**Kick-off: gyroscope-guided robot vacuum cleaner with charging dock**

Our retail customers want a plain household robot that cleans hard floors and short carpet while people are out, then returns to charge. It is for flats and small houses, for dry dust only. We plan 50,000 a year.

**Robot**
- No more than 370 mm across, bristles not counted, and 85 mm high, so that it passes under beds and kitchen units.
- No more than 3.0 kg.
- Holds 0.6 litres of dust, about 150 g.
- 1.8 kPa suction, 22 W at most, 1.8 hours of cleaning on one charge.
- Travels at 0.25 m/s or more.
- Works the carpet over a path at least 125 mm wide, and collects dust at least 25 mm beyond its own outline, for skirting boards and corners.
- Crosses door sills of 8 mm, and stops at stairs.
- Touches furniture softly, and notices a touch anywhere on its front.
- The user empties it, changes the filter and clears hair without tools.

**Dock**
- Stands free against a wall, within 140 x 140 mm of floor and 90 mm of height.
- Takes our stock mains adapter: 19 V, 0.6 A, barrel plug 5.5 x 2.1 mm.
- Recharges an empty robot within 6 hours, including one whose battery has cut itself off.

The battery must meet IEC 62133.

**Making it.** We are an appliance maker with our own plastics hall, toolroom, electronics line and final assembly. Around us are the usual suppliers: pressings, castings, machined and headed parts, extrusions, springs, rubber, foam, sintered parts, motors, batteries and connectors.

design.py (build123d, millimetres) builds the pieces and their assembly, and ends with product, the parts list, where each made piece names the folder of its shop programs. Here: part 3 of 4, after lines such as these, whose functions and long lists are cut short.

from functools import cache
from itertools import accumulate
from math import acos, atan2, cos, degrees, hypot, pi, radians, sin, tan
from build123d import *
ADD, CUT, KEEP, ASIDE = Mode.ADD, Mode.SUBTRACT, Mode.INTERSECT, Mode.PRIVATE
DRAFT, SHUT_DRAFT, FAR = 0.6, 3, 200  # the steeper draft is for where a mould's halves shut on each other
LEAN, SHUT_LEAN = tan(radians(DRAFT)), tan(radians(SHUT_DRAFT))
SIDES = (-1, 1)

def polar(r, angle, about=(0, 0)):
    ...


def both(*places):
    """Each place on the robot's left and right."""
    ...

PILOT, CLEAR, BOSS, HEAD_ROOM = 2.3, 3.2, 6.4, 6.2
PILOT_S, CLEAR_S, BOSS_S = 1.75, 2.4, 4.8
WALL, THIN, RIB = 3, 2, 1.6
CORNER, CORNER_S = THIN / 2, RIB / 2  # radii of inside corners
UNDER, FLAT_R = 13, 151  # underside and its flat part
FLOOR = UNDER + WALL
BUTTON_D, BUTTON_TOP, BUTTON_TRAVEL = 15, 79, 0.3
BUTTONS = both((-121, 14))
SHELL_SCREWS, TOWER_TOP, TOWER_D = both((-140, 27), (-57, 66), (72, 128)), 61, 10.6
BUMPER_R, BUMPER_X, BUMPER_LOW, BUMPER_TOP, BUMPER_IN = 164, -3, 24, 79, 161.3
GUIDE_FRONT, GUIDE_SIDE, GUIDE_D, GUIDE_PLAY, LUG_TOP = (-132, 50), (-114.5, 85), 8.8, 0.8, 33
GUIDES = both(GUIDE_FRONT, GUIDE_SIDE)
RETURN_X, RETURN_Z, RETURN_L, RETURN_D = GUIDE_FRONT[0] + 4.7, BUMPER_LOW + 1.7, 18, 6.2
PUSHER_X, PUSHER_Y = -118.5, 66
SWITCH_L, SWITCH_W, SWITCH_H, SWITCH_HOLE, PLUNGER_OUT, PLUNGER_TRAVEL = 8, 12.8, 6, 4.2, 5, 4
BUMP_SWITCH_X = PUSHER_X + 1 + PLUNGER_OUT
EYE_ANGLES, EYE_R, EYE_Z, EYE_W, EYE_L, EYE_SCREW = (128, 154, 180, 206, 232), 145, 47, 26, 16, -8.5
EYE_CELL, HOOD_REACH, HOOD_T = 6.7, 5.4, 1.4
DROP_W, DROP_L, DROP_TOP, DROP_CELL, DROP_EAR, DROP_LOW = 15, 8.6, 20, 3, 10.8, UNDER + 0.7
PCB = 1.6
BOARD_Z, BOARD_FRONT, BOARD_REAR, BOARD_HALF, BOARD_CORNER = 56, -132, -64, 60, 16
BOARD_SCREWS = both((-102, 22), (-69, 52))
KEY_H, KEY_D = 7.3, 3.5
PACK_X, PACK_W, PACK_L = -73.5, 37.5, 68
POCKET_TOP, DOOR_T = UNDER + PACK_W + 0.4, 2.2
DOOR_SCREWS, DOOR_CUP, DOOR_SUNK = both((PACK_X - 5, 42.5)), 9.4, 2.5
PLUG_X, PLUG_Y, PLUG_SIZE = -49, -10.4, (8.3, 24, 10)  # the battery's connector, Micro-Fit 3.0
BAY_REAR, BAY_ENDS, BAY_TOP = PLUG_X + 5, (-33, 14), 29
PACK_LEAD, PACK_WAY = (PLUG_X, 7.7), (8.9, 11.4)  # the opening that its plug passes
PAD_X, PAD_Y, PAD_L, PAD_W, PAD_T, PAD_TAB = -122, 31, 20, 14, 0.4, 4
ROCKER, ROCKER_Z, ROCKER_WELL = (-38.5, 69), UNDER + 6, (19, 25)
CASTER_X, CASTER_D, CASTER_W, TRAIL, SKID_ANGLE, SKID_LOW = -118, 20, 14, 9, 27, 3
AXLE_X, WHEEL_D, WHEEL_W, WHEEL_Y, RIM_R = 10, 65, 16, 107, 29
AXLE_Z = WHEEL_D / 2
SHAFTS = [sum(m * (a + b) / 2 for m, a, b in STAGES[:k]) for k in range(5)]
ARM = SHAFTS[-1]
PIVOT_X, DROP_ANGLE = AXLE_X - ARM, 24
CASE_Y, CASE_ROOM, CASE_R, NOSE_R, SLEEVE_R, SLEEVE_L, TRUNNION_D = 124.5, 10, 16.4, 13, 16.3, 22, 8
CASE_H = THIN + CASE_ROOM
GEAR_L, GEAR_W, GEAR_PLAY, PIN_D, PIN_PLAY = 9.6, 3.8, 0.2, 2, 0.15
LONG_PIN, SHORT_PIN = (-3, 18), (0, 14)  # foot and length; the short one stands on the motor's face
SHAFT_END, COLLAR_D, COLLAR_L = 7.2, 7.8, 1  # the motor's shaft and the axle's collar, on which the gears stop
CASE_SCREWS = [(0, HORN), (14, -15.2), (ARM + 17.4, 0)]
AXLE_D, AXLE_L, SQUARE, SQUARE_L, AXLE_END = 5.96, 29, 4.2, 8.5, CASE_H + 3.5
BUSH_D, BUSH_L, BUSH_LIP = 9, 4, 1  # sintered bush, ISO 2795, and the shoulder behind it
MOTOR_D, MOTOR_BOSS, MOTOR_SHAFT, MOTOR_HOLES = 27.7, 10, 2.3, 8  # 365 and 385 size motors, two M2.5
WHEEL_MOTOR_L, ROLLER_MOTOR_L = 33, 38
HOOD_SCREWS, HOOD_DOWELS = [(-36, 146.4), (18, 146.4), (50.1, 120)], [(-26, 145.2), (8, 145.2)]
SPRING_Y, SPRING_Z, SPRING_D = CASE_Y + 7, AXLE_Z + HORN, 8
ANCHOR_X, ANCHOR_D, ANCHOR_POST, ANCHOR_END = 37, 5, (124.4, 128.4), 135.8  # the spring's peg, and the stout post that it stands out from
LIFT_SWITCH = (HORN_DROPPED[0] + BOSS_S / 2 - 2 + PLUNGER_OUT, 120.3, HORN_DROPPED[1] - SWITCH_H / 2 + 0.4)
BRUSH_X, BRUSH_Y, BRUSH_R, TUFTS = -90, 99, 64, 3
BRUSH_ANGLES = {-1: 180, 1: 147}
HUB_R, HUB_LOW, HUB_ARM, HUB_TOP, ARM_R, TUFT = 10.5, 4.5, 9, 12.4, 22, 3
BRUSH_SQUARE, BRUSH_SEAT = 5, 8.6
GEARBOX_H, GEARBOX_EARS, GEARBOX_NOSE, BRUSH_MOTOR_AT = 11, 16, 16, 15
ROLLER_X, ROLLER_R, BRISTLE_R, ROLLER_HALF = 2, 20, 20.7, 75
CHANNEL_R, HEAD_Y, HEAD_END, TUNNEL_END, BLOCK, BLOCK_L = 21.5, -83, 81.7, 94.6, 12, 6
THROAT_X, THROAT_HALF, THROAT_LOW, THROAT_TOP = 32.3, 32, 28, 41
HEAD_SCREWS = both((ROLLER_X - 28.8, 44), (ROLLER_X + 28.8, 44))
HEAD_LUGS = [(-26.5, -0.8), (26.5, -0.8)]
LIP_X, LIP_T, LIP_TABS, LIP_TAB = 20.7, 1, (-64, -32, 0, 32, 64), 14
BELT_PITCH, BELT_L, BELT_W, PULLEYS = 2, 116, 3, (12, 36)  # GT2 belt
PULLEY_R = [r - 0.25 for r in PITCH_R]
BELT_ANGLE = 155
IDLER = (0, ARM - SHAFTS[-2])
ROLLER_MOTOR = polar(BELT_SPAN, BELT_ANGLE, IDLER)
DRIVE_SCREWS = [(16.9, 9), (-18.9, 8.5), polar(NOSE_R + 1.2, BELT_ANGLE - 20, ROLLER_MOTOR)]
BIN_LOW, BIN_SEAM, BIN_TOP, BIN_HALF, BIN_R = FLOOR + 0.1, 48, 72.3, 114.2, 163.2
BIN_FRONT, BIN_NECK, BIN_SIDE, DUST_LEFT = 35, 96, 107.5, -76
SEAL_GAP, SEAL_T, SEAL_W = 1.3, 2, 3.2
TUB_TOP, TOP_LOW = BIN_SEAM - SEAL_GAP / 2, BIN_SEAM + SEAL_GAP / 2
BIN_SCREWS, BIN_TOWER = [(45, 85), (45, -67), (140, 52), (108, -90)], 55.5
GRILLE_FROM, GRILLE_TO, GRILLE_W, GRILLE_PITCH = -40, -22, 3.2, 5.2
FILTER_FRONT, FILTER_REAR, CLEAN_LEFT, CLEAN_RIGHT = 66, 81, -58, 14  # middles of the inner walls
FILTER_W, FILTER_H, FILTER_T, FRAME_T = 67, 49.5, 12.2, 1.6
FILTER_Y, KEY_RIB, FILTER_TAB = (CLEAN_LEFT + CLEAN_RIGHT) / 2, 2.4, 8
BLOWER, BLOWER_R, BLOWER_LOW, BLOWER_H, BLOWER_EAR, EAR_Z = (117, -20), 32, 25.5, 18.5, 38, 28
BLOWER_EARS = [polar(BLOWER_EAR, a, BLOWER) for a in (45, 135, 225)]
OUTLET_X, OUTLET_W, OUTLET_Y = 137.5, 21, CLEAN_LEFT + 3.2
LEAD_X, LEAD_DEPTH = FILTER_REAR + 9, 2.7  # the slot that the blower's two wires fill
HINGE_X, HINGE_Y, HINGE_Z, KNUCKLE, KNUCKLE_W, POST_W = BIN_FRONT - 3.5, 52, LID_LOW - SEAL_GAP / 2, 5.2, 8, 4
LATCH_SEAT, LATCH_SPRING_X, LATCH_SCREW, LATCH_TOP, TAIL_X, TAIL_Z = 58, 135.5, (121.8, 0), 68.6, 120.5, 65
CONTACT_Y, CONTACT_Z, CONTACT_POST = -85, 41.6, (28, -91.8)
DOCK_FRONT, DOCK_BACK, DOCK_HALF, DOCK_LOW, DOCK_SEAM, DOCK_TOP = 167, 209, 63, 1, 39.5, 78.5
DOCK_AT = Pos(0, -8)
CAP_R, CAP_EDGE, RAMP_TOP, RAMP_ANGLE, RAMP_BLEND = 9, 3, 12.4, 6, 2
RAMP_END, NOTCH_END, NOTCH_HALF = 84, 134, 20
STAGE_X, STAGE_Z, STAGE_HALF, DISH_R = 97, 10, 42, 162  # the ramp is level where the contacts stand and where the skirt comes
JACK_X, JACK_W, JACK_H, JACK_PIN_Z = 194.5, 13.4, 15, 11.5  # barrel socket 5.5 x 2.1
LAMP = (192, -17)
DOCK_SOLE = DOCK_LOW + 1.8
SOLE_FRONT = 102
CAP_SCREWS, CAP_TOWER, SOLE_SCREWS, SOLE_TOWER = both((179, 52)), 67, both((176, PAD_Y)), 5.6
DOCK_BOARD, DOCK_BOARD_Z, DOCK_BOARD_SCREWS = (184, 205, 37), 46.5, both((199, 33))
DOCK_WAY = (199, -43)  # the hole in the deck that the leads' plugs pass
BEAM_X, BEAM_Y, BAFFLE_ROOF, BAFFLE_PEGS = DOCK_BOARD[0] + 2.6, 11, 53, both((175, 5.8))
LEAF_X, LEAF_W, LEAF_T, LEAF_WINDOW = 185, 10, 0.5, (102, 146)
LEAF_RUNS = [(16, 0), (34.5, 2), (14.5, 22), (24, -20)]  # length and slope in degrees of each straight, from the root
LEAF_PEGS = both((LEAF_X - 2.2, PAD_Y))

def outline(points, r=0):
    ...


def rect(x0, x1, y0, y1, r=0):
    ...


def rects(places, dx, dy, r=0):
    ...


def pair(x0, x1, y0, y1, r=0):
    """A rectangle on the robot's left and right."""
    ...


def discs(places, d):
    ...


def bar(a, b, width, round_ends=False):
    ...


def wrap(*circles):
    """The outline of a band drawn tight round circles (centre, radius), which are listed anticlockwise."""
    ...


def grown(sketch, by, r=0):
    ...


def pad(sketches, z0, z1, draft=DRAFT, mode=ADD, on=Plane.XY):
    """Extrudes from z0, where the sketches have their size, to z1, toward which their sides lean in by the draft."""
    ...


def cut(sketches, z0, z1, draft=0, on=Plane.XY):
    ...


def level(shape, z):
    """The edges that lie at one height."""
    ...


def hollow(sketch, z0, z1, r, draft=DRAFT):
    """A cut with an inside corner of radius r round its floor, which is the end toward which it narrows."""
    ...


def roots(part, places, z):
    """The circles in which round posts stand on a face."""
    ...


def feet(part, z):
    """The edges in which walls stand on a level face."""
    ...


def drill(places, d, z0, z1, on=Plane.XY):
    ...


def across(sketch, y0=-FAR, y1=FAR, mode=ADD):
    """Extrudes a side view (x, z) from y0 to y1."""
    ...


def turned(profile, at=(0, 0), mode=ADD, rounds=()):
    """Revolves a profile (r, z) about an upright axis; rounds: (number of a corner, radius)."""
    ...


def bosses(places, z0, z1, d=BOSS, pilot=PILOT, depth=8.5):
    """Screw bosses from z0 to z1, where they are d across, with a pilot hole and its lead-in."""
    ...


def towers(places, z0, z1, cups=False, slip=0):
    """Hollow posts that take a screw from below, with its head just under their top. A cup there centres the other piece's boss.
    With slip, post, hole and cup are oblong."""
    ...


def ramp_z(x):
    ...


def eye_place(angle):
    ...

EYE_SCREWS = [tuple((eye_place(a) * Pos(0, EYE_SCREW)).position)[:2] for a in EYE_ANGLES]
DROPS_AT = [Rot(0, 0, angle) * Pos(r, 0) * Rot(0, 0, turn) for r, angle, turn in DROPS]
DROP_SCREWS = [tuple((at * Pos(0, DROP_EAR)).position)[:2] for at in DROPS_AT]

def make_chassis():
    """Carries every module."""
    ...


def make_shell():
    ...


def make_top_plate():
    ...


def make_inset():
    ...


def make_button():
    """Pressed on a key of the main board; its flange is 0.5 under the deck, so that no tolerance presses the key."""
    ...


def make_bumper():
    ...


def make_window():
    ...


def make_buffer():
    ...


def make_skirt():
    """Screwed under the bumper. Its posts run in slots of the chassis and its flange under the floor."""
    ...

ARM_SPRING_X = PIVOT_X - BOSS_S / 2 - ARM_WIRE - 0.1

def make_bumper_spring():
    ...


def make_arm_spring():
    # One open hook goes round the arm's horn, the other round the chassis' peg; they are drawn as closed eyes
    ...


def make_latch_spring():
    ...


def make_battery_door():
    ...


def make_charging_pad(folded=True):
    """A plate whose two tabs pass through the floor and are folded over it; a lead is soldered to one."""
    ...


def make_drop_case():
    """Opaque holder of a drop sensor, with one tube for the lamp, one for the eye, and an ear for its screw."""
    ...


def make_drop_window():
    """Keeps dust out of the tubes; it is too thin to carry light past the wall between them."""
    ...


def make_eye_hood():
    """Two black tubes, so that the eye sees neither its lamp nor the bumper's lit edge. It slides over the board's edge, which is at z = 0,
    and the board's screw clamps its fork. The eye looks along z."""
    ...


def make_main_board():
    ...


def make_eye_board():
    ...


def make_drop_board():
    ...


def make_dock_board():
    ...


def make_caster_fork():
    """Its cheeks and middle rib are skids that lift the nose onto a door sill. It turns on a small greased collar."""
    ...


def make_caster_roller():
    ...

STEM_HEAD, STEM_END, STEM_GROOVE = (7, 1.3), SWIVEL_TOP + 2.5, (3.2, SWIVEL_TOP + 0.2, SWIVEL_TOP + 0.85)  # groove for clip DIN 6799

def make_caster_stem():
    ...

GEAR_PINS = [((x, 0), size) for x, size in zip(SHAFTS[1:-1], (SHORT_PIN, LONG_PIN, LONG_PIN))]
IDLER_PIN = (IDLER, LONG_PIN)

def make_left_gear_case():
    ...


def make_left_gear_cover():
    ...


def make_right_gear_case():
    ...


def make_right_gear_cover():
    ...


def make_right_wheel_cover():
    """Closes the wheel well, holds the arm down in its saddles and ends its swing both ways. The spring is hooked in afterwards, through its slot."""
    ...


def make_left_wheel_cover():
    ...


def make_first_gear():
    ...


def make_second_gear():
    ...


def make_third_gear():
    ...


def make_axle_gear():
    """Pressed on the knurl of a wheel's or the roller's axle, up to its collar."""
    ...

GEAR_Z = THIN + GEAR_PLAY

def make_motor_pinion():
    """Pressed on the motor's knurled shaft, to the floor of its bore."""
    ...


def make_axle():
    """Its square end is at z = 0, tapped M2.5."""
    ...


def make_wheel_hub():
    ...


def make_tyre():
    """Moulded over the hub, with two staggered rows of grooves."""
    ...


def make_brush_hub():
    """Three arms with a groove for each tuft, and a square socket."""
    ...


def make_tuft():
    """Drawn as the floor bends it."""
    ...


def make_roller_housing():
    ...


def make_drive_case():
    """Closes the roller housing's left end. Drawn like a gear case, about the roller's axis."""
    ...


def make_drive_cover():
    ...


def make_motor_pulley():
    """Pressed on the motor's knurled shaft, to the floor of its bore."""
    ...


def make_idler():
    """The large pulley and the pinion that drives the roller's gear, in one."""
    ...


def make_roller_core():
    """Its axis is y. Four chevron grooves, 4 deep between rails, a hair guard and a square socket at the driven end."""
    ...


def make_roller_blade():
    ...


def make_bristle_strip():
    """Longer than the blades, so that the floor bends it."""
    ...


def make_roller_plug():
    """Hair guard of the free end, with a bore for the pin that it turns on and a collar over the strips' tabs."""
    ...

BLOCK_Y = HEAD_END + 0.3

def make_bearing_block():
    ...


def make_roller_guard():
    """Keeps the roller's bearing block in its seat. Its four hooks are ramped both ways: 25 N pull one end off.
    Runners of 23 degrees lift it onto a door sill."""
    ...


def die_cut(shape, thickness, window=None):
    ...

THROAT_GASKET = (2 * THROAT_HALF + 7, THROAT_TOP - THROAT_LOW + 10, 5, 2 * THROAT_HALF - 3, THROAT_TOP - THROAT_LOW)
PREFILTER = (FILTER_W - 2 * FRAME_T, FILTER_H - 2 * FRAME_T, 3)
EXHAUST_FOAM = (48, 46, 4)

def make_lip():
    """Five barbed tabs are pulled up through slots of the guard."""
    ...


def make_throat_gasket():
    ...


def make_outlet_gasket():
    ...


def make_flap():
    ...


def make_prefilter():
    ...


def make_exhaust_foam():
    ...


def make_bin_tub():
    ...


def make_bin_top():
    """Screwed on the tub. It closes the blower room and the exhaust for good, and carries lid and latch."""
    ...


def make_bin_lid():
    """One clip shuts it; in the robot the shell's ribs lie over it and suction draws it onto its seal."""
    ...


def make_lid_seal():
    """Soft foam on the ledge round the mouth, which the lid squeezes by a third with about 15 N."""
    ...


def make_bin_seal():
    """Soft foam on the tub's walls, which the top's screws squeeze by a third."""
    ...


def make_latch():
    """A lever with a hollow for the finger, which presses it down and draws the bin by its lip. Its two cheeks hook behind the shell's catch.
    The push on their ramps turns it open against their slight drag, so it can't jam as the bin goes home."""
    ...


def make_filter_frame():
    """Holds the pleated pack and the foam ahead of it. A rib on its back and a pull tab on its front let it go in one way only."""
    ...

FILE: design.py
# ---------------------------------------------------------------- Dock


def dock_body(inset, low):
    """The base's outside, or with inset its hollow, whose corners are rounded."""
    foot, top, nose, flat = DOCK_FRONT - 0.5 + inset, DOCK_SEAM - inset, RAMP_END + 5 + 1.5 * inset, STAGE_Z - inset
    toe = (nose - 0.05, low) if inset else (RAMP_END - 1, low)
    with BuildPart() as stage:
        across(outline([(nose, low + 0.5), (150, low + 0.5), (150, flat), (STAGE_X + 0.3 * inset, flat), (nose, ramp_z(nose) - inset)]))
        pad(rect(0, FAR, inset - STAGE_HALF, STAGE_HALF - inset), low, RAMP_TOP, mode=KEEP)
        if inset:
            fillet([e for e in stage.edges() if abs(e.center().Y) > NOTCH_HALF and e.center().Z > flat - 3], CORNER)
    with BuildSketch() as side:
        Polygon(toe, (FAR + 20, low), (FAR + 20, top), (DOCK_FRONT + inset, top), (foot, ramp_z(foot) - inset), (nose, ramp_z(nose) - inset), align=None)
        fillet(side.vertices().sort_by_distance((foot, RAMP_TOP, 0))[0], RAMP_BLEND + inset)
    with BuildPart() as body:
        across(side.sketch)
        pad(rect(RAMP_END + inset, DOCK_BACK + 0.4 - inset, -DOCK_HALF - 0.4 + inset, DOCK_HALF + 0.4 - inset, CAP_EDGE + 0.4 - inset), low, DOCK_SEAM + 1, mode=KEEP)
        if inset:
            fillet([e for e in body.edges() if abs(e.center().Y) > STAGE_HALF and low + 2 < e.center().Z and e.center().X < DOCK_BACK - 6] + level(body, top), CORNER_S)
        add(stage.part)
        drill([(0, 0)], 2 * (DISH_R + inset), flat, RAMP_TOP)
        cut(rect(0, NOTCH_END + inset, -NOTCH_HALF - inset, NOTCH_HALF + inset, 8), low, RAMP_TOP, -DRAFT)  # room for the caster to swing
        if inset:
            fillet([e for e in body.edges() if abs(e.center().Y) < NOTCH_HALF + WALL and e.center().X < NOTCH_END + WALL and e.center().Z > flat - 3], CORNER)
    return body.part


def jack_notch():
    """The socket's opening in the left end, with the shallow frame round it."""
    with BuildPart() as notch:
        pad(rects([(JACK_X, -DOCK_HALF)], JACK_W + 0.4, 7), DOCK_LOW, DOCK_SOLE + JACK_H + 0.1, 0.5)
        pad(rect(JACK_X - JACK_W / 2 - 1.8, JACK_X + JACK_W / 2 + 1.8, -DOCK_HALF - 3, -DOCK_HALF + 0.2), DOCK_LOW, DOCK_SOLE + JACK_H + 2, 0.5)
    return notch.part


@cache
def make_dock_base():
    deck = DOCK_SEAM - THIN
    with BuildPart() as base:
        add(dock_body(0, DOCK_LOW))
        add(dock_body(THIN, DOCK_LOW), mode=CUT)
        add(jack_notch(), mode=CUT)
        # Spigot for the cap, posts, contact windows and the ribbed bosses that clamp the contacts
        spigot = rect(DOCK_FRONT + 2.4, DOCK_BACK - 2.3, -DOCK_HALF + 2.3, DOCK_HALF - 2.3, 1.5)
        pad(spigot, DOCK_SEAM, DOCK_SEAM + 2, 3)
        hollow(rect(DOCK_FRONT + 3.7, DOCK_BACK - 3.6, -DOCK_HALF + 3.6, DOCK_HALF - 3.6, CORNER), DOCK_SEAM, DOCK_SEAM + 2, CORNER / 2, -DRAFT)
        towers(CAP_SCREWS, deck, CAP_TOWER)
        pad(pair(DOCK_FRONT + 1, SOLE_SCREWS[0][0] - 2.2, PAD_Y - 0.9, PAD_Y + 0.9), deck, RAMP_TOP + 1.5)
        bosses(SOLE_SCREWS, deck, SOLE_TOWER + LEAF_T)
        cut(discs(SOLE_SCREWS, 3.4), SOLE_TOWER + 11, DOCK_SEAM, -DRAFT)
        bosses(DOCK_BOARD_SCREWS, DOCK_SEAM, DOCK_BOARD_Z, depth=9)
        fillet(roots(base, CAP_SCREWS + DOCK_BOARD_SCREWS, DOCK_SEAM), CORNER)
        drill([DOCK_WAY], 10, deck, DOCK_SEAM)
        drill(BAFFLE_PEGS, 2.45, deck, DOCK_SEAM)
        cut(pair(*LEAF_WINDOW, PAD_Y - LEAF_W / 2 - 0.6, PAD_Y + LEAF_W / 2 + 0.6), STAGE_Z - THIN, STAGE_Z)
    return base.part


@cache
def make_dock_cap():
    def skin(inset):
        with BuildPart() as body:
            corners = [(DOCK_FRONT + inset, DOCK_SEAM), (DOCK_BACK - inset, DOCK_SEAM), (DOCK_BACK - 0.8 - inset, DOCK_TOP - inset), (DOCK_FRONT + 1.8 + inset, DOCK_TOP - inset)]
            with BuildSketch(Plane.XZ) as section:
                Polygon(*corners, align=None)
                fillet(section.vertices().sort_by(Axis.Y)[-2:], CAP_R - inset)
            extrude(section.sketch, FAR / 2, both=True)
            pad(rect(0, 2 * FAR, -DOCK_HALF + inset, DOCK_HALF - inset), DOCK_SEAM, DOCK_TOP + 1, mode=KEEP)
            fillet([e for e in body.edges() if abs(e.center().Y) > DOCK_HALF / 2 and e.center().Z > DOCK_SEAM + 1], CAP_EDGE - inset)
        return body.part

    with BuildPart() as cap:
        add(skin(0))
        add(skin(THIN), mode=CUT)
        bosses(CAP_SCREWS, DOCK_TOP - THIN, CAP_TOWER, 5.8, depth=9.7)
        pad(discs([LAMP], 6), DOCK_TOP - THIN, DOCK_TOP - 5)
        turned([(0, DOCK_TOP - 5), (1.5, DOCK_TOP - 5), (1.5, DOCK_TOP - 0.7), (2.2, DOCK_TOP), (0, DOCK_TOP)], LAMP, CUT)
    return cap.part


@cache
def make_dock_sole():
    """Closes the dock from below and holds the socket. Its screws clamp both contacts, and two holes let the driver reach the cap's screws."""
    gap = THIN + 0.25
    with BuildPart() as sole:
        pad(rect(SOLE_FRONT, DOCK_BACK + 0.4 - gap, -DOCK_HALF - 0.4 + gap, DOCK_HALF + 0.4 - gap, 1.5), DOCK_LOW, DOCK_SOLE, 0)
        cut(rect(0, NOTCH_END + gap, -NOTCH_HALF - gap, NOTCH_HALF + gap, 8), DOCK_LOW, DOCK_SOLE)
        pad(rect(JACK_X - JACK_W / 2 + 0.1, JACK_X + JACK_W / 2 - 0.1, -DOCK_HALF, -DOCK_HALF + 5), DOCK_LOW, DOCK_SOLE, 0)
        pad(rects([(JACK_X + side * 5, -DOCK_HALF + 15.2) for side in SIDES], 3, 1.8), DOCK_SOLE, DOCK_SOLE + 10)
        pad(pair(SOLE_SCREWS[0][0] + 4.5, LEAF_X, PAD_Y - 1.4, PAD_Y + 1.4), DOCK_SOLE, SOLE_TOWER)
        towers(SOLE_SCREWS, DOCK_LOW, SOLE_TOWER)
        pad(discs(LEAF_PEGS, 2), SOLE_TOWER, SOLE_TOWER + 2)
        drill(CAP_SCREWS, 7.5, DOCK_LOW, DOCK_SOLE)
    return sole.part


LEAF_BEND = 2
LEAF_HOLES = [(LEAF_X - SOLE_SCREWS[0][0], CLEAR), (LEAF_X - LEAF_PEGS[0][0], 2.1)]  # from the root's end, and across


@cache
def make_dock_contact():
    """A leaf whose hump stands out of the ramp, drawn as the robot presses it. Its root ends at x = 0.
    Its tip lies under the window's edge, which stops the hump 1.5 higher."""
    corners = list(accumulate(LEAF_RUNS, lambda at, run: polar(run[0], 180 - run[1], at), initial=(0, LEAF_T / 2)))
    with BuildPart() as leaf:
        with BuildSketch(Plane.XZ) as section:
            with BuildLine() as spine:
                FilletPolyline(*corners, radius=LEAF_BEND + LEAF_T / 2)
            trace(spine.line, LEAF_T)
        extrude(section.sketch, LEAF_W / 2, both=True)
        for along, d in LEAF_HOLES:
            drill([(-along, 0)], d, 0, LEAF_T)
    return leaf.part


@cache
def make_baffle():
    """A hood with a cell round each lamp: the middle beam is 5 degrees to each side, and each side beam runs from 3 past the middle to 55 outward."""
    front, back, outside = DOCK_FRONT + 4.8, BEAM_X + 3, BEAM_Y + 3.5
    walls = [((front, 2), (back, 3.8)), ((front, BEAM_Y - 1.5), (back, BEAM_Y - 3.9)), ((BEAM_X - 1.9, outside), (back, outside))]
    roof = rect(front - 1, back + 1.2, -outside - 1, outside + 1)
    with BuildPart() as baffle:
        pad([bar((a[0], side * a[1]), (b[0], side * b[1]), RIB) for a, b in walls for side in SIDES], BAFFLE_ROOF, DOCK_SEAM)
        pad(rect(back - 0.6, back + 1, -outside - RIB / 2, outside + RIB / 2), BAFFLE_ROOF, DOCK_SEAM)
        cut(rect(DOCK_BOARD[0] - 0.2, FAR, -FAR, FAR), DOCK_BOARD_Z + PCB + 0.15, DOCK_SEAM - 1, -DRAFT)
        pad(grown(roof, THIN), BAFFLE_ROOF, BAFFLE_ROOF + RIB, 0)
        fillet(feet(baffle, BAFFLE_ROOF), CORNER_S)
        pad(roof, BAFFLE_ROOF + RIB, DOCK_LOW, 0, KEEP)
        pad(discs(BAFFLE_PEGS, 2.6), BAFFLE_ROOF, DOCK_SEAM - 1.8)
    return baffle.part


# ---------------------------------------------------------------- Bought parts


@cache
def screw(d, length, head_d, head_h, pointed=True):
    with BuildPart() as piece:
        tip = [(0.1 * d, -length), (d / 2, 0.8 * d - length)] if pointed else [(d / 2 - 0.3, -length), (d / 2, 0.3 - length)]
        turned([(0, -length), *tip, (d / 2, 0), (head_d / 2, 0), (head_d / 2, head_h / 2), (head_d / 3.1, head_h), (0, head_h)])
        cut(rects([(0, 0)], d, d / 4) + rects([(0, 0)], d / 4, d), head_h, head_h / 3)
    return piece.part


@cache
def sleeve(d, bore, length):
    with BuildPart() as piece:
        pad(discs([(0, 0)], d), 0, length, 0)
        drill([(0, 0)], bore, 0, length)
    return piece.part


@cache
def dowel(d, length):
    with BuildPart() as piece:
        turned([(0, 0), (d * 0.4, 0), (d / 2, d / 10), (d / 2, length - d / 10), (d * 0.4, length), (0, length)])
    return piece.part


def make_stem_clip():
    with BuildPart() as clip:
        add(sleeve(7, STEM_GROOVE[0], 0.6))
        cut(outline([(0, -1.35), (4, -1.9), (4, 1.9), (0, 1.35)]), 0, 1)
    return clip.part


MOTOR_TAP, ENCODER_L = 4, 3.5


@cache
def motor_case(length, encoder):
    """The face is at z = 0; the encoder's board and plug sit on the tail."""
    r = MOTOR_D / 2
    with BuildPart() as motor:
        turned([(0, -length), (r, -length), (r, 0), (MOTOR_BOSS / 2, 0), (MOTOR_BOSS / 2, THIN - 0.1), (0, THIN - 0.1)], rounds=[(1, 0.8), (2, 0.8)])
        if encoder:
            pad(discs([(0, 0)], MOTOR_D - 2), -length, -length - ENCODER_L, 0)
        else:
            pad(rects([(7, 0), (-7, 0)], 0.5, 2.8), -length, -length - 3, 0)
        drill([(0, 0)], MOTOR_SHAFT + 0.06, -length - ENCODER_L, THIN)
        drill([(0, -MOTOR_HOLES), (0, MOTOR_HOLES)], 2.5, -MOTOR_TAP, 0)
    return motor.part


@cache
def motor_rotor(length, encoder):
    tail = -length - ENCODER_L * encoder - 0.2
    with BuildPart() as rotor:
        pad(discs([(0, 0)], MOTOR_SHAFT), tail, SHAFT_END, 0)
        pad(discs([(0, 0)], 13 if encoder else 5), tail, tail - 2.5, 0)
    return rotor.part


BRUSH_TAP, BRUSH_MOTOR_TOP = 5.5, GEARBOX_H + 19.5


def make_brush_gearbox():
    """Stands on the chassis floor at z = 0, with its flat motor toward -y."""
    motor, ears = (0, -BRUSH_MOTOR_AT), [(-GEARBOX_EARS, 0), (GEARBOX_EARS, 0)]
    with BuildPart() as box:
        pad(wrap(((0, 0), 11.5), (motor, 13)), 0, GEARBOX_H, 0)
        pad(bar(*ears, 6.6, True), GEARBOX_H - THIN, GEARBOX_H, 0)
        pad(discs([motor], 32), GEARBOX_H, BRUSH_MOTOR_TOP, 0)
        pad(discs([(0, 0)], GEARBOX_NOSE), 0, -WALL, 0)
        drill(ears, CLEAR, 0, GEARBOX_H)
        drill([(0, 0)], 7.6, -WALL, 6)
    return box.part


def make_brush_shaft():
    with BuildPart() as shaft:
        pad(discs([(0, 0)], 7.5), HUB_TOP + 0.3, FLOOR + 5.9, 0)
        pad(rects([(0, 0)], BRUSH_SQUARE, BRUSH_SQUARE), BRUSH_SEAT, HUB_TOP + 0.3, 0)
        drill([(0, 0)], 2.5, BRUSH_SEAT, BRUSH_SEAT + BRUSH_TAP)
    return shaft.part


IMPELLER_R, BLOWER_INLET = 28, 26


def make_blower():
    top = BLOWER_LOW + BLOWER_H
    with BuildPart() as blower:
        pad(discs([BLOWER], 2 * BLOWER_R), BLOWER_LOW, top, 0)
        pad(rect(OUTLET_X - OUTLET_W / 2, OUTLET_X + OUTLET_W / 2, OUTLET_Y, BLOWER[1]), BLOWER_LOW, top, 0)
        pad([bar(BLOWER, ear, 10, True) for ear in BLOWER_EARS], EAR_Z, EAR_Z + THIN, 0)
        pad(discs([BLOWER], 30), BLOWER_LOW, BIN_LOW + 3.5, 0)
        cut([discs([BLOWER], 2 * BLOWER_R - 3), rect(OUTLET_X - OUTLET_W / 2 + 2.5, OUTLET_X + OUTLET_W / 2 - 2.5, OUTLET_Y, BLOWER[1])], BLOWER_LOW + 2.5, top - 2)
        drill([BLOWER], BLOWER_INLET, top - 2, top)
        drill([BLOWER], 3.06, BLOWER_LOW - 4.5, top)
        drill(BLOWER_EARS, 5.2, BLOWER_LOW, top)
    return blower.part


def make_impeller():
    low = BLOWER_LOW + 3
    with BuildPart() as impeller:
        turned([(0, low - 7.4), (1.5, low - 7.4), (1.5, low), (IMPELLER_R, low), (IMPELLER_R, low + 1.2), (5, low + 1.2), (3, low + 7), (0, low + 7)])
        pad([bar(polar(12, a), polar(IMPELLER_R - 0.6, a + 38), 1) for a in range(0, 360, 40)], low + 1, low + 10, 0)
        turned([(BLOWER_INLET / 2, low + 12.5), (BLOWER_INLET / 2, low + 9.9), (IMPELLER_R, low + 9.9), (IMPELLER_R, low + 11)])
    return impeller.part


def make_grommet():
    with BuildPart() as grommet:
        turned([(1.5, 0), (4, 0), (4, 2), (2.6, 2), (2.6, 4), (4, 4), (4, 6), (1.5, 6)])
    return grommet.part


def make_switch():
    """The plunger stands out of the face at x = 0, toward -x."""
    with BuildPart() as body:
        pad(rect(0, SWITCH_L, -SWITCH_W / 2, SWITCH_W / 2), 0, SWITCH_H, 0)
        drill(both((SWITCH_L / 2, SWITCH_HOLE)), CLEAR_S, 0, SWITCH_H)
        drill([(0, SWITCH_H / 2)], 2.6, 0, 1, Plane.YZ)
        cut(rects([(0, SWITCH_H / 2)], 3.6, 3.6), 1, 2 + PLUNGER_TRAVEL, on=Plane.YZ)
    return body.part


def make_plunger():
    with BuildPart() as plunger:
        pad(discs([(0, SWITCH_H / 2)], 2.5), -PLUNGER_OUT, 1, 0, on=Plane.YZ)
        pad(rects([(0, SWITCH_H / 2)], 3.5, 3.5), 1, 2, 0, on=Plane.YZ)
    return plunger.part


def make_key():
    with BuildPart() as body:
        pad(rects([(0, 0)], 6, 6), 0, 3.5, 0)
        drill([(0, 0)], KEY_D + 0.06, 3, 3.5)
        drill([(0, 0)], 4.6, 2.4 - BUTTON_TRAVEL, 3)
    return body.part


def make_key_stem():
    with BuildPart() as stem:
        turned([(0, 2.4), (2.25, 2.4), (2.25, 3), (KEY_D / 2, 3), (KEY_D / 2, KEY_H), (0, KEY_H)])
    return stem.part


def make_rocker():
    with BuildPart() as switch:
        pad(rects([(0, 0)], 21, 15), 0, 2, 0)
        pad(rects([(0, 0)], 19, 12.7), 0, -11, 0)
        pad(rects([(-3.5, 0), (3.5, 0)], 0.8, 4.8), -11, -17.1, 0)
        across(outline([(-7.85, 2), (8.3, 2), (8.3, 3), (-8.3, 5.1)]), -5, 5)
        across([outline([(side * 9.4, -WALL - 0.1), (side * 10.1, -WALL - 0.1), (side * 9.4, -7)]) for side in SIDES], -3, 3)
    return switch.part


def make_battery():
    with BuildPart() as pack:
        across(rect(-PACK_W / 2, PACK_W / 2, 0, PACK_W, 9.3), -PACK_L / 2, PACK_L / 2)
    return pack.part


def make_battery_plug():
    """Plug and socket, mated, with the lever of their lock toward +x."""
    thick, length, high = PLUG_SIZE
    with BuildPart() as plug:
        pad(rect(-thick / 2, thick / 2 - 2, -length / 2, length / 2), 0, high, 0)
        pad(outline([(0, -6), (thick / 2, -6), (thick / 2, -3), (thick / 2 - 1, 6), (0, 6)]), high / 2 - 2, high / 2 + 2, 0)
    return plug.part


def make_belt():
    # Its teeth are not drawn
    loop = lambda more: wrap((IDLER, PULLEY_R[1] + more), (ROLLER_MOTOR, PULLEY_R[0] + more))
    return die_cut(loop(0.65), BELT_W, loop(0))


def make_filter_pack():
    """Pleated paper between two edge strips."""
    half, pleats, depth = PREFILTER[0] / 2 - 0.15, 17, FILTER_T - PREFILTER[2] - 1.3
    folds = [(-half + k * half / pleats, (depth - 1.4) * (k % 2)) for k in range(2 * pleats + 1)]
    with BuildPart() as pack:
        high = PREFILTER[1] / 2 - 0.15
        across(outline(folds + [(x, z + 1.4) for x, z in folds[::-1]]), -high, high)
        pad(pair(-half, half, high - 0.6, high), 0, depth, 0)
    return pack.part


def make_filter_seal():
    """Foam tape round the filter's frame, squeezed by a third in its slot."""
    return die_cut(rects([(0, 0)], FILTER_W + 2 * SEAL_T, FILTER_H + 2 * SEAL_T, SEAL_T), 6, rects([(0, 0)], FILTER_W, FILTER_H, 1))


def make_spring_contacts():
    """Two sprung pins that feed the blower; they point to +x, and the inboard one is plus."""
    x, y = CONTACT_POST
    with BuildPart() as contacts:
        pad(rect(x - 3.5, x + 4, CONTACT_Y - 3.8, CONTACT_Y + 5), CONTACT_Z, CONTACT_Z + 5.5, 0)
        pad(rect(x - 3.5, x + 4, y - 3.3, CONTACT_Y), CONTACT_Z, CONTACT_Z + THIN, 0)
        drill([CONTACT_POST], CLEAR, CONTACT_Z, CONTACT_Z + THIN)
        pad(discs([(CONTACT_Y + side * 2, CONTACT_Z + 3) for side in SIDES], 1.6), x + 4, BIN_FRONT + 0.05, 0, on=Plane.YZ)
    return contacts.part


def make_contact_plate():
    with BuildPart() as plate:
        pad(rect(BIN_FRONT + 0.1, BIN_FRONT + 2.2, CONTACT_Y - 4.95, CONTACT_Y + 4.95), CONTACT_Z, TUB_TOP, 0)
        pad(rect(BIN_FRONT + 2.15, BIN_FRONT + 3.6, CONTACT_Y - 6.5, CONTACT_Y + 6.5), CONTACT_Z - 1.5, TUB_TOP - 0.5, 0)
    return plate.part


JACK_L = 14


def make_jack():
    with BuildPart() as jack:
        face = -DOCK_HALF + 0.25
        pad(rect(JACK_X - JACK_W / 2, JACK_X + JACK_W / 2, face, face + JACK_L), DOCK_SOLE, DOCK_SOLE + JACK_H, 0)
        pad(rect(JACK_X - JACK_W / 2 - 1.2, JACK_X + JACK_W / 2 + 1.2, face + 1.6, face + 3), DOCK_SOLE, DOCK_SOLE + JACK_H, 0)
        across(discs([(JACK_X, JACK_PIN_Z)], 6.4), face, face + 10, CUT)
        across(discs([(JACK_X, JACK_PIN_Z)], 2), face + 1.5, face + 11)
    return jack.part


def make_foot():
    with BuildPart() as foot:
        turned([(0, 0), (5, 0), (4.2, -DOCK_LOW), (0, -DOCK_LOW)])
    return foot.part


# ---------------------------------------------------------------- Places

UPSIDE_DOWN = Rot(180, 0, 0)
NAMES = {-1: "left", 1: "right"}
ARM_AT = {side: Location(Plane((PIVOT_X, side * CASE_Y, AXLE_Z), x_dir=(1, 0, 0), z_dir=(0, side, 0))) for side in SIDES}
DRIVE_AT = Location(Plane((ROLLER_X, HEAD_Y, ROLLER_R), x_dir=(1, 0, 0), z_dir=(0, -1, 0)))
ROLLER_MOTOR_AT = DRIVE_AT * Pos(*ROLLER_MOTOR) * Rot(0, 0, BELT_ANGLE)
ROLLER_AT = Pos(ROLLER_X, 0, ROLLER_R)
CASES = [ARM_AT[-1], ARM_AT[1]]
AXLES = [at * Pos(ARM, 0) for at in CASES] + [DRIVE_AT * Rot(0, 0, -90)]
BRUSHES = [Pos(BRUSH_X, side * BRUSH_Y) * Rot(0, 0, BRUSH_ANGLES[side]) for side in SIDES]
SWITCHES = [Pos(BUMP_SWITCH_X, side * PUSHER_Y, BUMPER_LOW) for side in SIDES] + [Pos(LIFT_SWITCH[0], side * LIFT_SWITCH[1], LIFT_SWITCH[2]) for side in SIDES]
FILTER_AT = Location(Plane(((FILTER_FRONT + FILTER_REAR - FILTER_T) / 2, FILTER_Y, (BIN_LOW + BIN_TOP) / 2), x_dir=(0, 1, 0), z_dir=(1, 0, 0)))
THROAT_Z = (THROAT_LOW + THROAT_TOP) / 2
# The throat's gasket is squeezed 39 % with the bin pushed home and 27 % at the latch; it is drawn free, reaching into both faces
GASKET_X = BIN_FRONT + (TUB_TOP - THROAT_Z) * LEAN - (1 - 0.27) * THROAT_GASKET[2]


def facing_back(x, y, z, lean=0):
    """A flat piece's length lies along y and its thickness along +x."""
    return Pos(x, y, z) * Rot(0, lean, 0) * Location(Plane.YZ)


def along_x(x, y, z):
    return Pos(x, y, z) * Rot(0, 90, 0)


def along_y(x, y, z):
    return Pos(x, y, z) * Rot(-90, 0, 0)


def sideways(x, y, z):
    """On the left and on the right, with z outward."""
    return [Pos(x, side * y, z) * Rot(-90 * side, 0, 0) for side in SIDES]


def down(places, z):
    return [Pos(x, y, z) for x, y in places]


def up(places, z):
    return [Pos(x, y, z) * UPSIDE_DOWN for x, y in places]


FLAP_AT = facing_back(BIN_FRONT + THIN + (TUB_TOP - THROAT_Z - 2) * LEAN, 0, THROAT_Z + 2, -DRAFT)

# Sockets on the main board: reference, place, and the way that the lead leaves (None: upward)
SOCKETS = {
    "battery": ("J1", (BOARD_REAR, 8), 0),
    "power switch": ("J2", (BOARD_REAR, 24), 0),
    "left wheel": ("J3", (BOARD_REAR, -38), 0),
    "right wheel": ("J4", (BOARD_REAR, 38), 0),
    "roller": ("J5", (BOARD_REAR, -25), 0),
    "blower": ("J6", (BOARD_REAR, -14), 0),
    "left brush": ("J7", (-90, -BOARD_HALF), -90),
    "right brush": ("J8", (-90, BOARD_HALF), 90),
    "left lift": ("J9", (-79, -BOARD_HALF), -90),
    "right lift": ("J10", (-79, BOARD_HALF), 90),
    "left bump": ("J11", (-110, -BOARD_HALF), -90),
    "right bump": ("J12", (-110, BOARD_HALF), 90),
    "left pad": ("J13", (BOARD_FRONT, -38), 180),
    "right pad": ("J14", (BOARD_FRONT, 38), 180),
    "eye 1": ("J15", (-108, 45), None),
    "eye 2": ("J16", (-118, 43), None),
    "eye 3": ("J17", (-127, 0), None),
    "eye 4": ("J18", (-118, -43), None),
    "eye 5": ("J19", (-108, -45), None),
    "drop 1": ("J20", (-98, 47), None),
    "drop 2": ("J21", (-116, 30), None),
    "drop 3": ("J22", (-98, -47), None),
    "drop 4": ("J23", (-82, 28), None),
    "drop 5": ("J24", (-82, -28), None),
}
# Series of the side-entry sockets other than JST PH, and the distance between their wires; the upright ones are JST SH
HEAVY, CLEANING = ("battery", "power switch"), ("roller", "blower")  # Micro-Fit 3.0, JST EH
SENSING = [f"{side} {switch}" for side in NAMES.values() for switch in ("lift", "bump")]  # JST GH
WIRES_APART = dict.fromkeys(HEAVY, 3) | dict.fromkeys(SENSING, 1.25) | {"roller": 5, "blower": 2.5}
EYE_SOCKET, DOCK_SOCKETS = (-4, 6.5), [(200, -23), (200, -11)]
SOCKET_Z, PLUG_H, OVERHEAD = BOARD_Z + PCB + 2.4, 4.4, 67
# Loops in the eyes' leads, so that the shell can be lifted far enough to unplug them
OUTER_LOOP, INNER_LOOP = [(-72, 82), (-72, 62), (-104, 58)], [(-80, 52), (-80, 36), (-112, 36)]
EYE_LOOPS = [OUTER_LOOP, INNER_LOOP, [(-84, -8), (-84, 4)]] + [[(x, -y) for x, y in loop] for loop in (INNER_LOOP, OUTER_LOOP)]


def lead(d, colours, corners, first, last, body="frame", start=None):
    """Wires side by side through corners, each bent round a little over three diameters, in the order of their pins.
    first, last: from one wire to the next at each end. start: the body of the first end, if it is another."""
    corners, colours, first, last = [Vector(c) for c in corners], colours.split(), Vector(first), Vector(last)
    ways, middle = [(b - a).normalized() for a, b in zip(corners, corners[1:])], (len(colours) - 1) / 2
    row = first.normalized() * d
    points = [(corners[0], ways[0], first)]
    for corner, before, after in zip(corners[1:], ways, ways[1:]):
        angle = before.get_angle(after)
        reach = (3.2 + middle) * d * tan(radians(angle) / 2)
        turned_row = row.rotate(Axis((0, 0, 0), before.cross(after)), angle)
        points += [(corner - before * reach, before, row), (corner + after * reach, after, turned_row)]
        row = turned_row
    if len(colours) == 2 and last.dot(row) < 0:  # a pair is soldered on whichever way spares it a twist
        points, row = [(at, way, -step) for at, way, step in points], -row
    twist = degrees(atan2(row.cross(last).dot(ways[-1]), row.dot(last)))
    gone = list(accumulate([0] + [(b[0] - a[0]).length for a, b in zip(points, points[1:])]))
    points = [(at, way, row.rotate(Axis((0, 0, 0), way), twist * far / (gone[-1] or 1))) for (at, way, row), far in zip(points, gone)]
    points.append((corners[-1], ways[-1], last))
    on = [start or body] + [body] * len(points)
    wire = lambda k: [[b, [round(v, 2) for v in at + row * (k - middle)], [round(v, 3) for v in way]] for b, (at, way, row) in zip(on, points)]
    return [{"d": d, "finish": colour + " plastic", "through": wire(k)} for k, colour in enumerate(colours)]


def to_board(name, d, colours, corners, first, start=None):
    """A lead that ends in its plug on the main board."""
    _, (x, y), way = SOCKETS[name]
    if way is None:
        return lead(d, colours, corners + [(x, y, OVERHEAD), (x, y, BOARD_Z + PCB + PLUG_H)], first, (1, 0, 0) if y else (0, 1, 0))
    return lead(d, colours, corners + [(*polar(-2, way, (x, y)), SOCKET_Z)], first, (*polar(WIRES_APART.get(name, 2), way + 90), 0), start=start)


def harness():
    z, cables, two = SOCKET_Z, [], "red black"
    row = lambda name: SOCKETS[name][1][1]
    (x, y), h, half, upright = PACK_LEAD, UNDER + PLUG_SIZE[2] / 2, PLUG_SIZE[1] / 2, (0, 0, -1.5)
    start = BAY_ENDS[0] + 4
    cables += lead(1.5, "black white red", [(x - 7, start, h), (x, start, h), (x, PLUG_Y - half, h)], upright, upright)
    cables += to_board("battery", 1.5, "black white red", [(x, PLUG_Y + half, h), (x, y, h), (x, y, 38), (-36, y, 47), (-36, y, z)], upright)
    cables += to_board("power switch", 1.5, "red red", [(*ROCKER, ROCKER_Z + 17.1), (*ROCKER, z), (ROCKER[0], row("power switch"), z)], (0, 7, 0))
    tail = ROLLER_MOTOR_AT * Pos(0, 0, -ROLLER_MOTOR_L - 3)
    x, _, h = tail.position
    eh_pair = "black red"  # seen from its lead, a JST EH socket has pin 1, the plus, on the other side than a PH
    cables += to_board("roller", 1.3, eh_pair, [tail.position, (x, row("roller"), h), (-44, row("roller"), z)], tail.x_axis.direction * 14)
    x = CONTACT_POST[0]
    cables += to_board("blower", 1.2, eh_pair, [(x, CONTACT_Y, CONTACT_Z + 5.5), (x, CONTACT_Y, 64), (-15, row("blower"), z)], (0, 4, 0))
    x, h = LEAD_X, TUB_TOP - LEAD_DEPTH / 2
    run = [(BIN_FRONT + 3.6, CONTACT_Y, h - 2.5), (55, CONTACT_Y, h), (x, CONTACT_Y, h), (x, -51, h), (x, -37.2, h - 5)]
    cables += lead(1.2, two, run, (0, 4, 0), (0, 0, 1.3), "bin")
    for s, side in NAMES.items():
        tail, x = CASE_Y - WHEEL_MOTOR_L - ENCODER_L, PIVOT_X + 3.5
        run = [(x, s * tail, 42), (x, s * 74, 41), (x, s * 58, z), (x, s * 38, z)]
        cables += to_board(f"{side} wheel", 1, "red black orange white green", run, (-s, 0, 0), f"{side} arm")
        x, y, h = LIFT_SWITCH[0] + SWITCH_L, s * (LIFT_SWITCH[1] - 3), LIFT_SWITCH[2] + SWITCH_H / 2
        cables += to_board(f"{side} lift", 0.9, "green black", [(x, y, h), (x + 6, y, h), (x + 6, y, 66.5), (-60, s * 96, 66.5), (-79, s * 80, z)], (0, 2, 0))
        cables += to_board(f"{side} brush", 1.2, two, [(BRUSH_X, s * 78, FLOOR + BRUSH_MOTOR_TOP), (BRUSH_X, s * 78, z)], (5, 0, 0))
        x, y, h = BUMP_SWITCH_X + SWITCH_L, s * PUSHER_Y, BUMPER_LOW + SWITCH_H / 2
        cables += to_board(f"{side} bump", 0.9, "yellow black", [(x, y, h), (x + 4, y - s, h), (x + 4, y - s, 50), (-110, s * 76, z)], (0, 2, 0))
        tab = (PAD_X - PAD_L / 2 + 2, s * PAD_Y)
        run = [(*tab, FLOOR + PAD_T), (*tab, 34), (-140, s * 38, 42), (-140, s * 38, z)]
        cables += to_board(f"{side} pad", 1.3, "red" if s < 0 else "black", run, (0, 1, 0))
    for k, place in enumerate(DROPS_AT):
        at, s = tuple(place.position)[:2], (1, 0, -1, 1, -1)[k]
        run = [(-76, s * 103, 44), (-84, s * 96, OVERHEAD)] if s else [(-136, 19, 41), (-136, 19, OVERHEAD)]
        if k > 2:  # from behind the wheel, between its cover and the bin
            run = [(x, s * y, OVERHEAD) for x, y in ((62, 112), (50, 100), (-38, 100), (-46, 80), (-46, 28))]
        cables += to_board(f"drop {k + 1}", 0.8, "red blue white black", [(*at, DROP_TOP + PCB + PLUG_H), (*at, 33), *run], place.y_axis.direction)
    for k, angle in enumerate(EYE_ANGLES):
        place = eye_place(angle) * Pos(*EYE_SOCKET)
        at = tuple(place.position)[:2]
        cables += to_board(f"eye {k + 1}", 0.8, "red blue white yellow black", [(*at, EYE_Z + PCB + PLUG_H), *[(*p, OVERHEAD) for p in [at, *EYE_LOOPS[k]]]], place.y_axis.direction)
    in_dock = lambda d, colours, corners, first: lead(d, colours, [(DOCK_AT * Pos(*c)).position for c in corners], first, (0, 4, 0), "dock")
    (x, y), (inlet, outlet), plug, high = DOCK_WAY, DOCK_SOCKETS, DOCK_BOARD_Z + PCB + 6, 65
    run = [(JACK_X, JACK_L - DOCK_HALF + 0.25, 14), (x - 2, y, 14), (x - 2, y, high), (*inlet, high), (*inlet, plug)]
    cables += in_dock(1.2, two, run, (4, 0, 0))
    for s in SIDES:  # The robot docks nose first, so its left pad, the positive one, meets the contact at +y.
        root = (s * (PAD_Y - 3.5), SOLE_TOWER + LEAF_T + 0.6)
        run = [(LEAF_X - 2, *root), (194, *root), (x + 1.5, y + s, 22), (x + 1.5, y + s, high + 3)]
        cables += in_dock(1.2, "red" if s > 0 else "black", run + [(outlet[0] + 1, outlet[1] + s, high + 3), (outlet[0], outlet[1] + s, plug)], (0, 1, 0))
    return cables


if __name__ == "__main__":
    screw_29, screw_29_long = screw(2.9, 9.5, 5.5, 2.4), screw(2.9, 13, 5.5, 2.4)
    screw_22, screw_22_long = screw(2.2, 9.5, 4.2, 1.8), screw(2.2, 13, 4.2, 1.8)
    screw_m25, screw_m25_long = screw(2.5, 5, 5, 2.1, False), screw(2.5, 6, 5, 2.1, False)
    switch, plunger, key, key_stem, grommet, foot = make_switch(), make_plunger(), make_key(), make_key_stem(), make_grommet(), make_foot()
    gearbox, brush_shaft, bumper_spring, arm_spring = make_brush_gearbox(), make_brush_shaft(), make_bumper_spring(), make_arm_spring()

    eye_board, drop_board = make_eye_board(), make_drop_board()
    bush = sleeve(BUSH_D, 6, BUSH_L)
    case_screws = [ARM_AT[side] * Pos(x, -side * y, CASE_H + THIN) for side in SIDES for x, y in CASE_SCREWS]
    switch_screws = [at * Pos(SWITCH_L / 2, side * SWITCH_HOLE) for at in SWITCHES for side in SIDES]
    gear_pins = [at * Pos(*place, LONG_PIN[0]) for at, pins in zip(CASES + [DRIVE_AT], [GEAR_PINS[1:]] * 2 + [[IDLER_PIN]]) for place, _ in pins]
    exhaust = Rot(0, 0, (GRILLE_FROM + GRILLE_TO) / 2 - 1) * facing_back(BIN_R - 8.2, 0, BIN_TOP - THIN - EXHAUST_FOAM[1] / 2 - 0.5)

    assembly = Compound(children=[
        Location() * make_chassis(),  # Chassis-1
        Location() * make_shell(),  # Shell-1
        Location() * make_top_plate(),  # Top plate-1
        Location() * make_inset(),  # Inset-1
        *[Pos(*at) * make_button() for at in BUTTONS],  # Button
        *[at * screw_29 for at in up(SHELL_SCREWS, TOWER_TOP - THIN)],  # Shell screw
        Location() * make_bumper(),  # Bumper-1
        Location() * make_window(),  # Window-1
        Location() * make_buffer(),  # Buffer-1
        Location() * make_skirt(),  # Skirt-1
        *[at * screw_29 for at in up(GUIDES, BUMPER_LOW - THIN)],  # Skirt screw
        *[along_x(RETURN_X, y, RETURN_Z) * bumper_spring for _, y in both(GUIDE_FRONT)],  # Bumper spring
        *[at * switch for at in SWITCHES],  # Switch
        *[at * plunger for at in SWITCHES],  # Plunger
        *[at * (Pos(0, 0, SWITCH_H) if k < 4 else UPSIDE_DOWN) * screw_22_long for k, at in enumerate(switch_screws)],  # Switch screw
        Pos(0, 0, BOARD_Z) * make_main_board(),  # Main board-1
        *[at * screw_29 for at in down(BOARD_SCREWS, BOARD_Z + PCB)],  # Board screw
        *[at * key for at in down(BUTTONS, BOARD_Z + PCB)],  # Key
        *[at * key_stem for at in down(BUTTONS, BOARD_Z + PCB)],  # Key stem
        *[eye_place(angle) * eye_board for angle in EYE_ANGLES],  # Eye board
        *[eye_place(angle) * facing_back(EYE_L / 2 + 0.1, 0, 0) * make_eye_hood() for angle in EYE_ANGLES],  # Eye hood
        *[at * screw_22 for at in up(EYE_SCREWS, EYE_Z - HOOD_T + 0.07)],  # Eye screw
        *[at * make_drop_case() for at in DROPS_AT],  # Drop case
        *[at * Pos(0, 0, DROP_LOW) * UPSIDE_DOWN * make_drop_window() for at in DROPS_AT],  # Drop window
        *[at * Pos(0, 0, DROP_TOP) * drop_board for at in DROPS_AT],  # Drop board
        *[at * screw_22 for at in up(DROP_SCREWS, UNDER)],  # Drop screw
        Pos(PACK_X, 0, UNDER) * make_battery(),  # Battery-1
        Pos(PLUG_X, PLUG_Y, UNDER) * make_battery_plug(),  # Battery plug-1
        Location() * make_battery_door(),  # Battery door-1
        *[at * screw_29 for at in up(DOOR_SCREWS, UNDER - DOOR_T + DOOR_SUNK)],  # Door screw
        *[at * make_charging_pad() for at in down(both((PAD_X, PAD_Y)), UNDER)],  # Charging pad
        Pos(*ROCKER, ROCKER_Z) * Rot(0, 0, 90) * UPSIDE_DOWN * make_rocker(),  # Power switch-1
        Location() * make_spring_contacts(),  # Spring contacts-1
        Pos(*CONTACT_POST, CONTACT_Z + THIN) * screw_29,  # Contact screw-1
        Pos(CASTER_X, 0) * make_caster_fork(),  # Caster fork-1
        Pos(CASTER_X, 0) * make_caster_stem(),  # Caster stem-1
        Pos(CASTER_X, 0, STEM_GROOVE[1] + 0.02) * make_stem_clip(),  # Stem clip-1
        along_y(CASTER_X + TRAIL, 0, CASTER_D / 2) * make_caster_roller(),  # Caster roller-1
        along_y(CASTER_X + TRAIL, -10, CASTER_D / 2) * dowel(3, 20),  # Caster pin-1
        ARM_AT[-1] * make_left_gear_case(),  # Left gear case-1
        ARM_AT[1] * make_right_gear_case(),  # Right gear case-1
        ARM_AT[-1] * make_left_gear_cover(),  # Left gear cover-1
        ARM_AT[1] * make_right_gear_cover(),  # Right gear cover-1
        *[at * screw_22 for at in case_screws],  # Case screw
        *[at * motor_case(WHEEL_MOTOR_L, True) for at in CASES],  # Wheel motor
        *[at * motor_rotor(WHEEL_MOTOR_L, True) for at in CASES],  # Wheel rotor
        *[at * Pos(0, side * MOTOR_HOLES, THIN) * screw_m25 for at in CASES + [ROLLER_MOTOR_AT] for side in SIDES],  # Motor screw
        *[at * Pos(0, 0, GEAR_Z) * make_motor_pinion() for at in CASES],  # Motor pinion
        *[at * dowel(PIN_D, LONG_PIN[1]) for at in gear_pins],  # Gear pin
        *[at * Pos(SHAFTS[1], 0, SHORT_PIN[0]) * dowel(PIN_D, SHORT_PIN[1]) for at in CASES],  # Short gear pin
        *[at * Pos(SHAFTS[1], 0, GEAR_Z) * make_first_gear() for at in CASES],  # First gear
        *[at * Pos(SHAFTS[2], 0, GEAR_Z + GEAR_L) * UPSIDE_DOWN * make_second_gear() for at in CASES],  # Second gear
        *[at * Pos(SHAFTS[3], 0, GEAR_Z) * make_third_gear() for at in CASES],  # Third gear
        *[at * Pos(0, 0, GEAR_Z) * make_axle_gear() for at in AXLES],  # Axle gear
        *[at * Pos(0, 0, AXLE_END - AXLE_L) * make_axle() for at in AXLES],  # Axle
        *[at * Pos(0, 0, z) * bush for at in AXLES for z in (THIN - BUSH_L, CASE_H - BUSH_LIP)],  # Bush
        *[at * Pos(0, 0, WHEEL_Y - CASE_Y) * make_wheel_hub() for at in AXLES[:2]],  # Wheel hub
        *[at * Pos(0, 0, WHEEL_Y - CASE_Y) * make_tyre() for at in AXLES[:2]],  # Tyre
        *[at * Pos(0, 0, AXLE_END - AXLE_L - 1.7) * UPSIDE_DOWN * screw_m25_long for at in AXLES[:2]],  # Wheel screw
        *[along_x(ARM_SPRING_X, side * SPRING_Y, SPRING_Z) * arm_spring for side in SIDES],  # Arm spring
        *[at * sleeve(7, 3.2, 0.5) for at in sideways(ANCHOR_X, ANCHOR_END, SPRING_Z)],  # Anchor washer
        *[at * screw_22 for at in sideways(ANCHOR_X, ANCHOR_END + 0.5, SPRING_Z)],  # Anchor screw
        Location() * make_left_wheel_cover(),  # Left wheel cover-1
        Location() * make_right_wheel_cover(),  # Right wheel cover-1
        *[at * screw_29 for at in down(both(*HOOD_SCREWS), AXLE_Z + WALL)],  # Cover screw
        *[Pos(BRUSH_X, side * BRUSH_Y, FLOOR) * Rot(0, 0, 90 - 90 * side) * gearbox for side in SIDES],  # Brush gear motor
        *[at * brush_shaft for at in BRUSHES],  # Brush shaft
        *[at * screw_29 for at in down(both(*[(BRUSH_X + end * GEARBOX_EARS, BRUSH_Y) for end in SIDES]), FLOOR + GEARBOX_H)],  # Gear motor screw
        *[at * make_brush_hub() for at in BRUSHES],  # Brush hub
        *[at * Rot(0, 0, k * 360 / TUFTS) * make_tuft() for at in BRUSHES for k in range(TUFTS)],  # Tuft
        *[at * screw_m25_long for at in up(both((BRUSH_X, BRUSH_Y)), BRUSH_SEAT - 1.8)],  # Brush screw
        Location() * make_roller_housing(),  # Roller housing-1
        *[at * screw_29 for at in up(HEAD_SCREWS, UNDER)],  # Housing screw
        facing_back(GASKET_X, 0, THROAT_Z, -DRAFT) * make_throat_gasket(),  # Throat gasket-1
        DRIVE_AT * make_drive_case(),  # Drive case-1
        DRIVE_AT * make_drive_cover(),  # Drive cover-1
        *[DRIVE_AT * Pos(*at, THIN) * screw_29 for at in HEAD_LUGS],  # Drive screw
        *[DRIVE_AT * Pos(*at, CASE_H + THIN) * screw_22 for at in DRIVE_SCREWS],  # Drive cover screw
        ROLLER_MOTOR_AT * motor_case(ROLLER_MOTOR_L, False),  # Roller motor-1
        ROLLER_MOTOR_AT * motor_rotor(ROLLER_MOTOR_L, False),  # Roller rotor-1
        ROLLER_MOTOR_AT * Pos(0, 0, GEAR_Z) * make_motor_pulley(),  # Motor pulley-1
        DRIVE_AT * Pos(*IDLER, GEAR_Z) * Rot(0, 0, -90) * make_idler(),  # Idler-1
        DRIVE_AT * Pos(0, 0, GEAR_Z + 0.5) * make_belt(),  # Belt-1
        ROLLER_AT * make_roller_core(),  # Roller core-1
        *[ROLLER_AT * Rot(0, angle, 0) * make_roller_blade() for angle in (0, 180)],  # Roller blade
        *[ROLLER_AT * Rot(0, angle, 0) * make_bristle_strip() for angle in (90, 270)],  # Bristle strip
        along_y(ROLLER_X, ROLLER_HALF, ROLLER_R) * UPSIDE_DOWN * make_roller_plug(),  # Roller plug-1
        along_y(ROLLER_X, ROLLER_HALF - 7.7, ROLLER_R) * dowel(3, 20),  # Roller pin-1
        along_y(ROLLER_X, BLOCK_Y, ROLLER_R) * make_bearing_block(),  # Bearing block-1
        Location() * make_roller_guard(),  # Roller guard-1
        facing_back(LIP_X, 0, 0) * make_lip(),  # Lip-1
        Location() * make_bin_tub(),  # Bin tub-1
        Location() * make_bin_seal(),  # Bin seal-1
        Location() * make_bin_top(),  # Bin top-1
        *[at * screw_29 for at in up(BIN_SCREWS, BIN_TOWER - THIN)],  # Bin screw
        Location() * make_bin_lid(),  # Bin lid-1
        Location() * make_lid_seal(),  # Lid seal-1
        *[at * dowel(PIN_D, POST_W + KNUCKLE_W) for at in sideways(HINGE_X, HINGE_Y - POST_W, HINGE_Z)],  # Hinge pin
        FLAP_AT * make_flap(),  # Flap-1
        Location() * make_latch(),  # Latch-1
        Pos(LATCH_SPRING_X, 0, LATCH_SEAT) * make_latch_spring(),  # Latch spring-1
        Pos(*LATCH_SCREW, LATCH_TOP) * sleeve(12, 3.2, 1),  # Latch washer-1
        Pos(*LATCH_SCREW, LATCH_TOP + 1) * screw_29,  # Latch screw-1
        FILTER_AT * make_filter_frame(),  # Filter frame-1
        FILTER_AT * Pos(0, 0, PREFILTER[2] + 0.1) * make_filter_pack(),  # Filter pack-1
        FILTER_AT * make_prefilter(),  # Prefilter-1
        FILTER_AT * Pos(0, 0, 3) * make_filter_seal(),  # Filter seal-1
        Location() * make_blower(),  # Blower-1
        Pos(*BLOWER) * make_impeller(),  # Impeller-1
        *[at * grommet for at in down(BLOWER_EARS, EAR_Z - 2)],  # Grommet
        *[at * screw_29_long for at in down(BLOWER_EARS, EAR_Z + 4)],  # Blower screw
        Pos(OUTLET_X, OUTLET_Y, BLOWER_LOW + BLOWER_H / 2) * Rot(90, 0, 0) * make_outlet_gasket(),  # Outlet gasket-1
        exhaust * make_exhaust_foam(),  # Exhaust foam-1
        Location() * make_contact_plate(),  # Contact plate-1
        DOCK_AT * make_dock_base(),  # Dock base-1
        DOCK_AT * make_dock_cap(),  # Dock cap-1
        DOCK_AT * make_dock_sole(),  # Dock sole-1
        DOCK_AT * make_baffle(),  # Baffle-1
        DOCK_AT * Pos(0, 0, DOCK_BOARD_Z) * make_dock_board(),  # Dock board-1
        *[DOCK_AT * at * make_dock_contact() for at in down(both((LEAF_X, PAD_Y)), SOLE_TOWER)],  # Dock contact
        DOCK_AT * make_jack(),  # Dock socket-1
        DOCK_AT * Pos(*LAMP, DOCK_TOP - 26.8) * dowel(3, 26),  # Light pipe-1
        *[DOCK_AT * at * screw_29 for at in down(DOCK_BOARD_SCREWS, DOCK_BOARD_Z + PCB) + up(CAP_SCREWS, CAP_TOWER - THIN) + up(SOLE_SCREWS, SOLE_TOWER - THIN)],  # Dock screw
        *[DOCK_AT * at * foot for at in down(both((112, 52), (198, 50)), DOCK_LOW)],  # Dock foot
    ])

    # ------------------------------------------------------------ The product

    def copies(name, *numbers):
        return [f"{name}-{n}" for n in numbers]

    def first(name, count):
        return copies(name, *range(1, count + 1))

    def made(material, finish, *names, **more):
        return {name: {"folder": name.lower().replace(" ", "_"), "material": material, "finish": finish, **more} for name in names}

    def standard(size, *names):
        return {name: {"bought": size} for name in names}

    def bought(what, material, finish, grams, **more):
        return {"bought": what, "material": material, "finish": finish, "grams": grams, **more}

    def put(names, way=None, travel=40, **more):
        return {"put": [names] if isinstance(names, str) else names, **({"from": list(way), "travel": travel} if way else {}), **more}

    def group(name, *steps):
        return {"group": name, "steps": list(steps)}
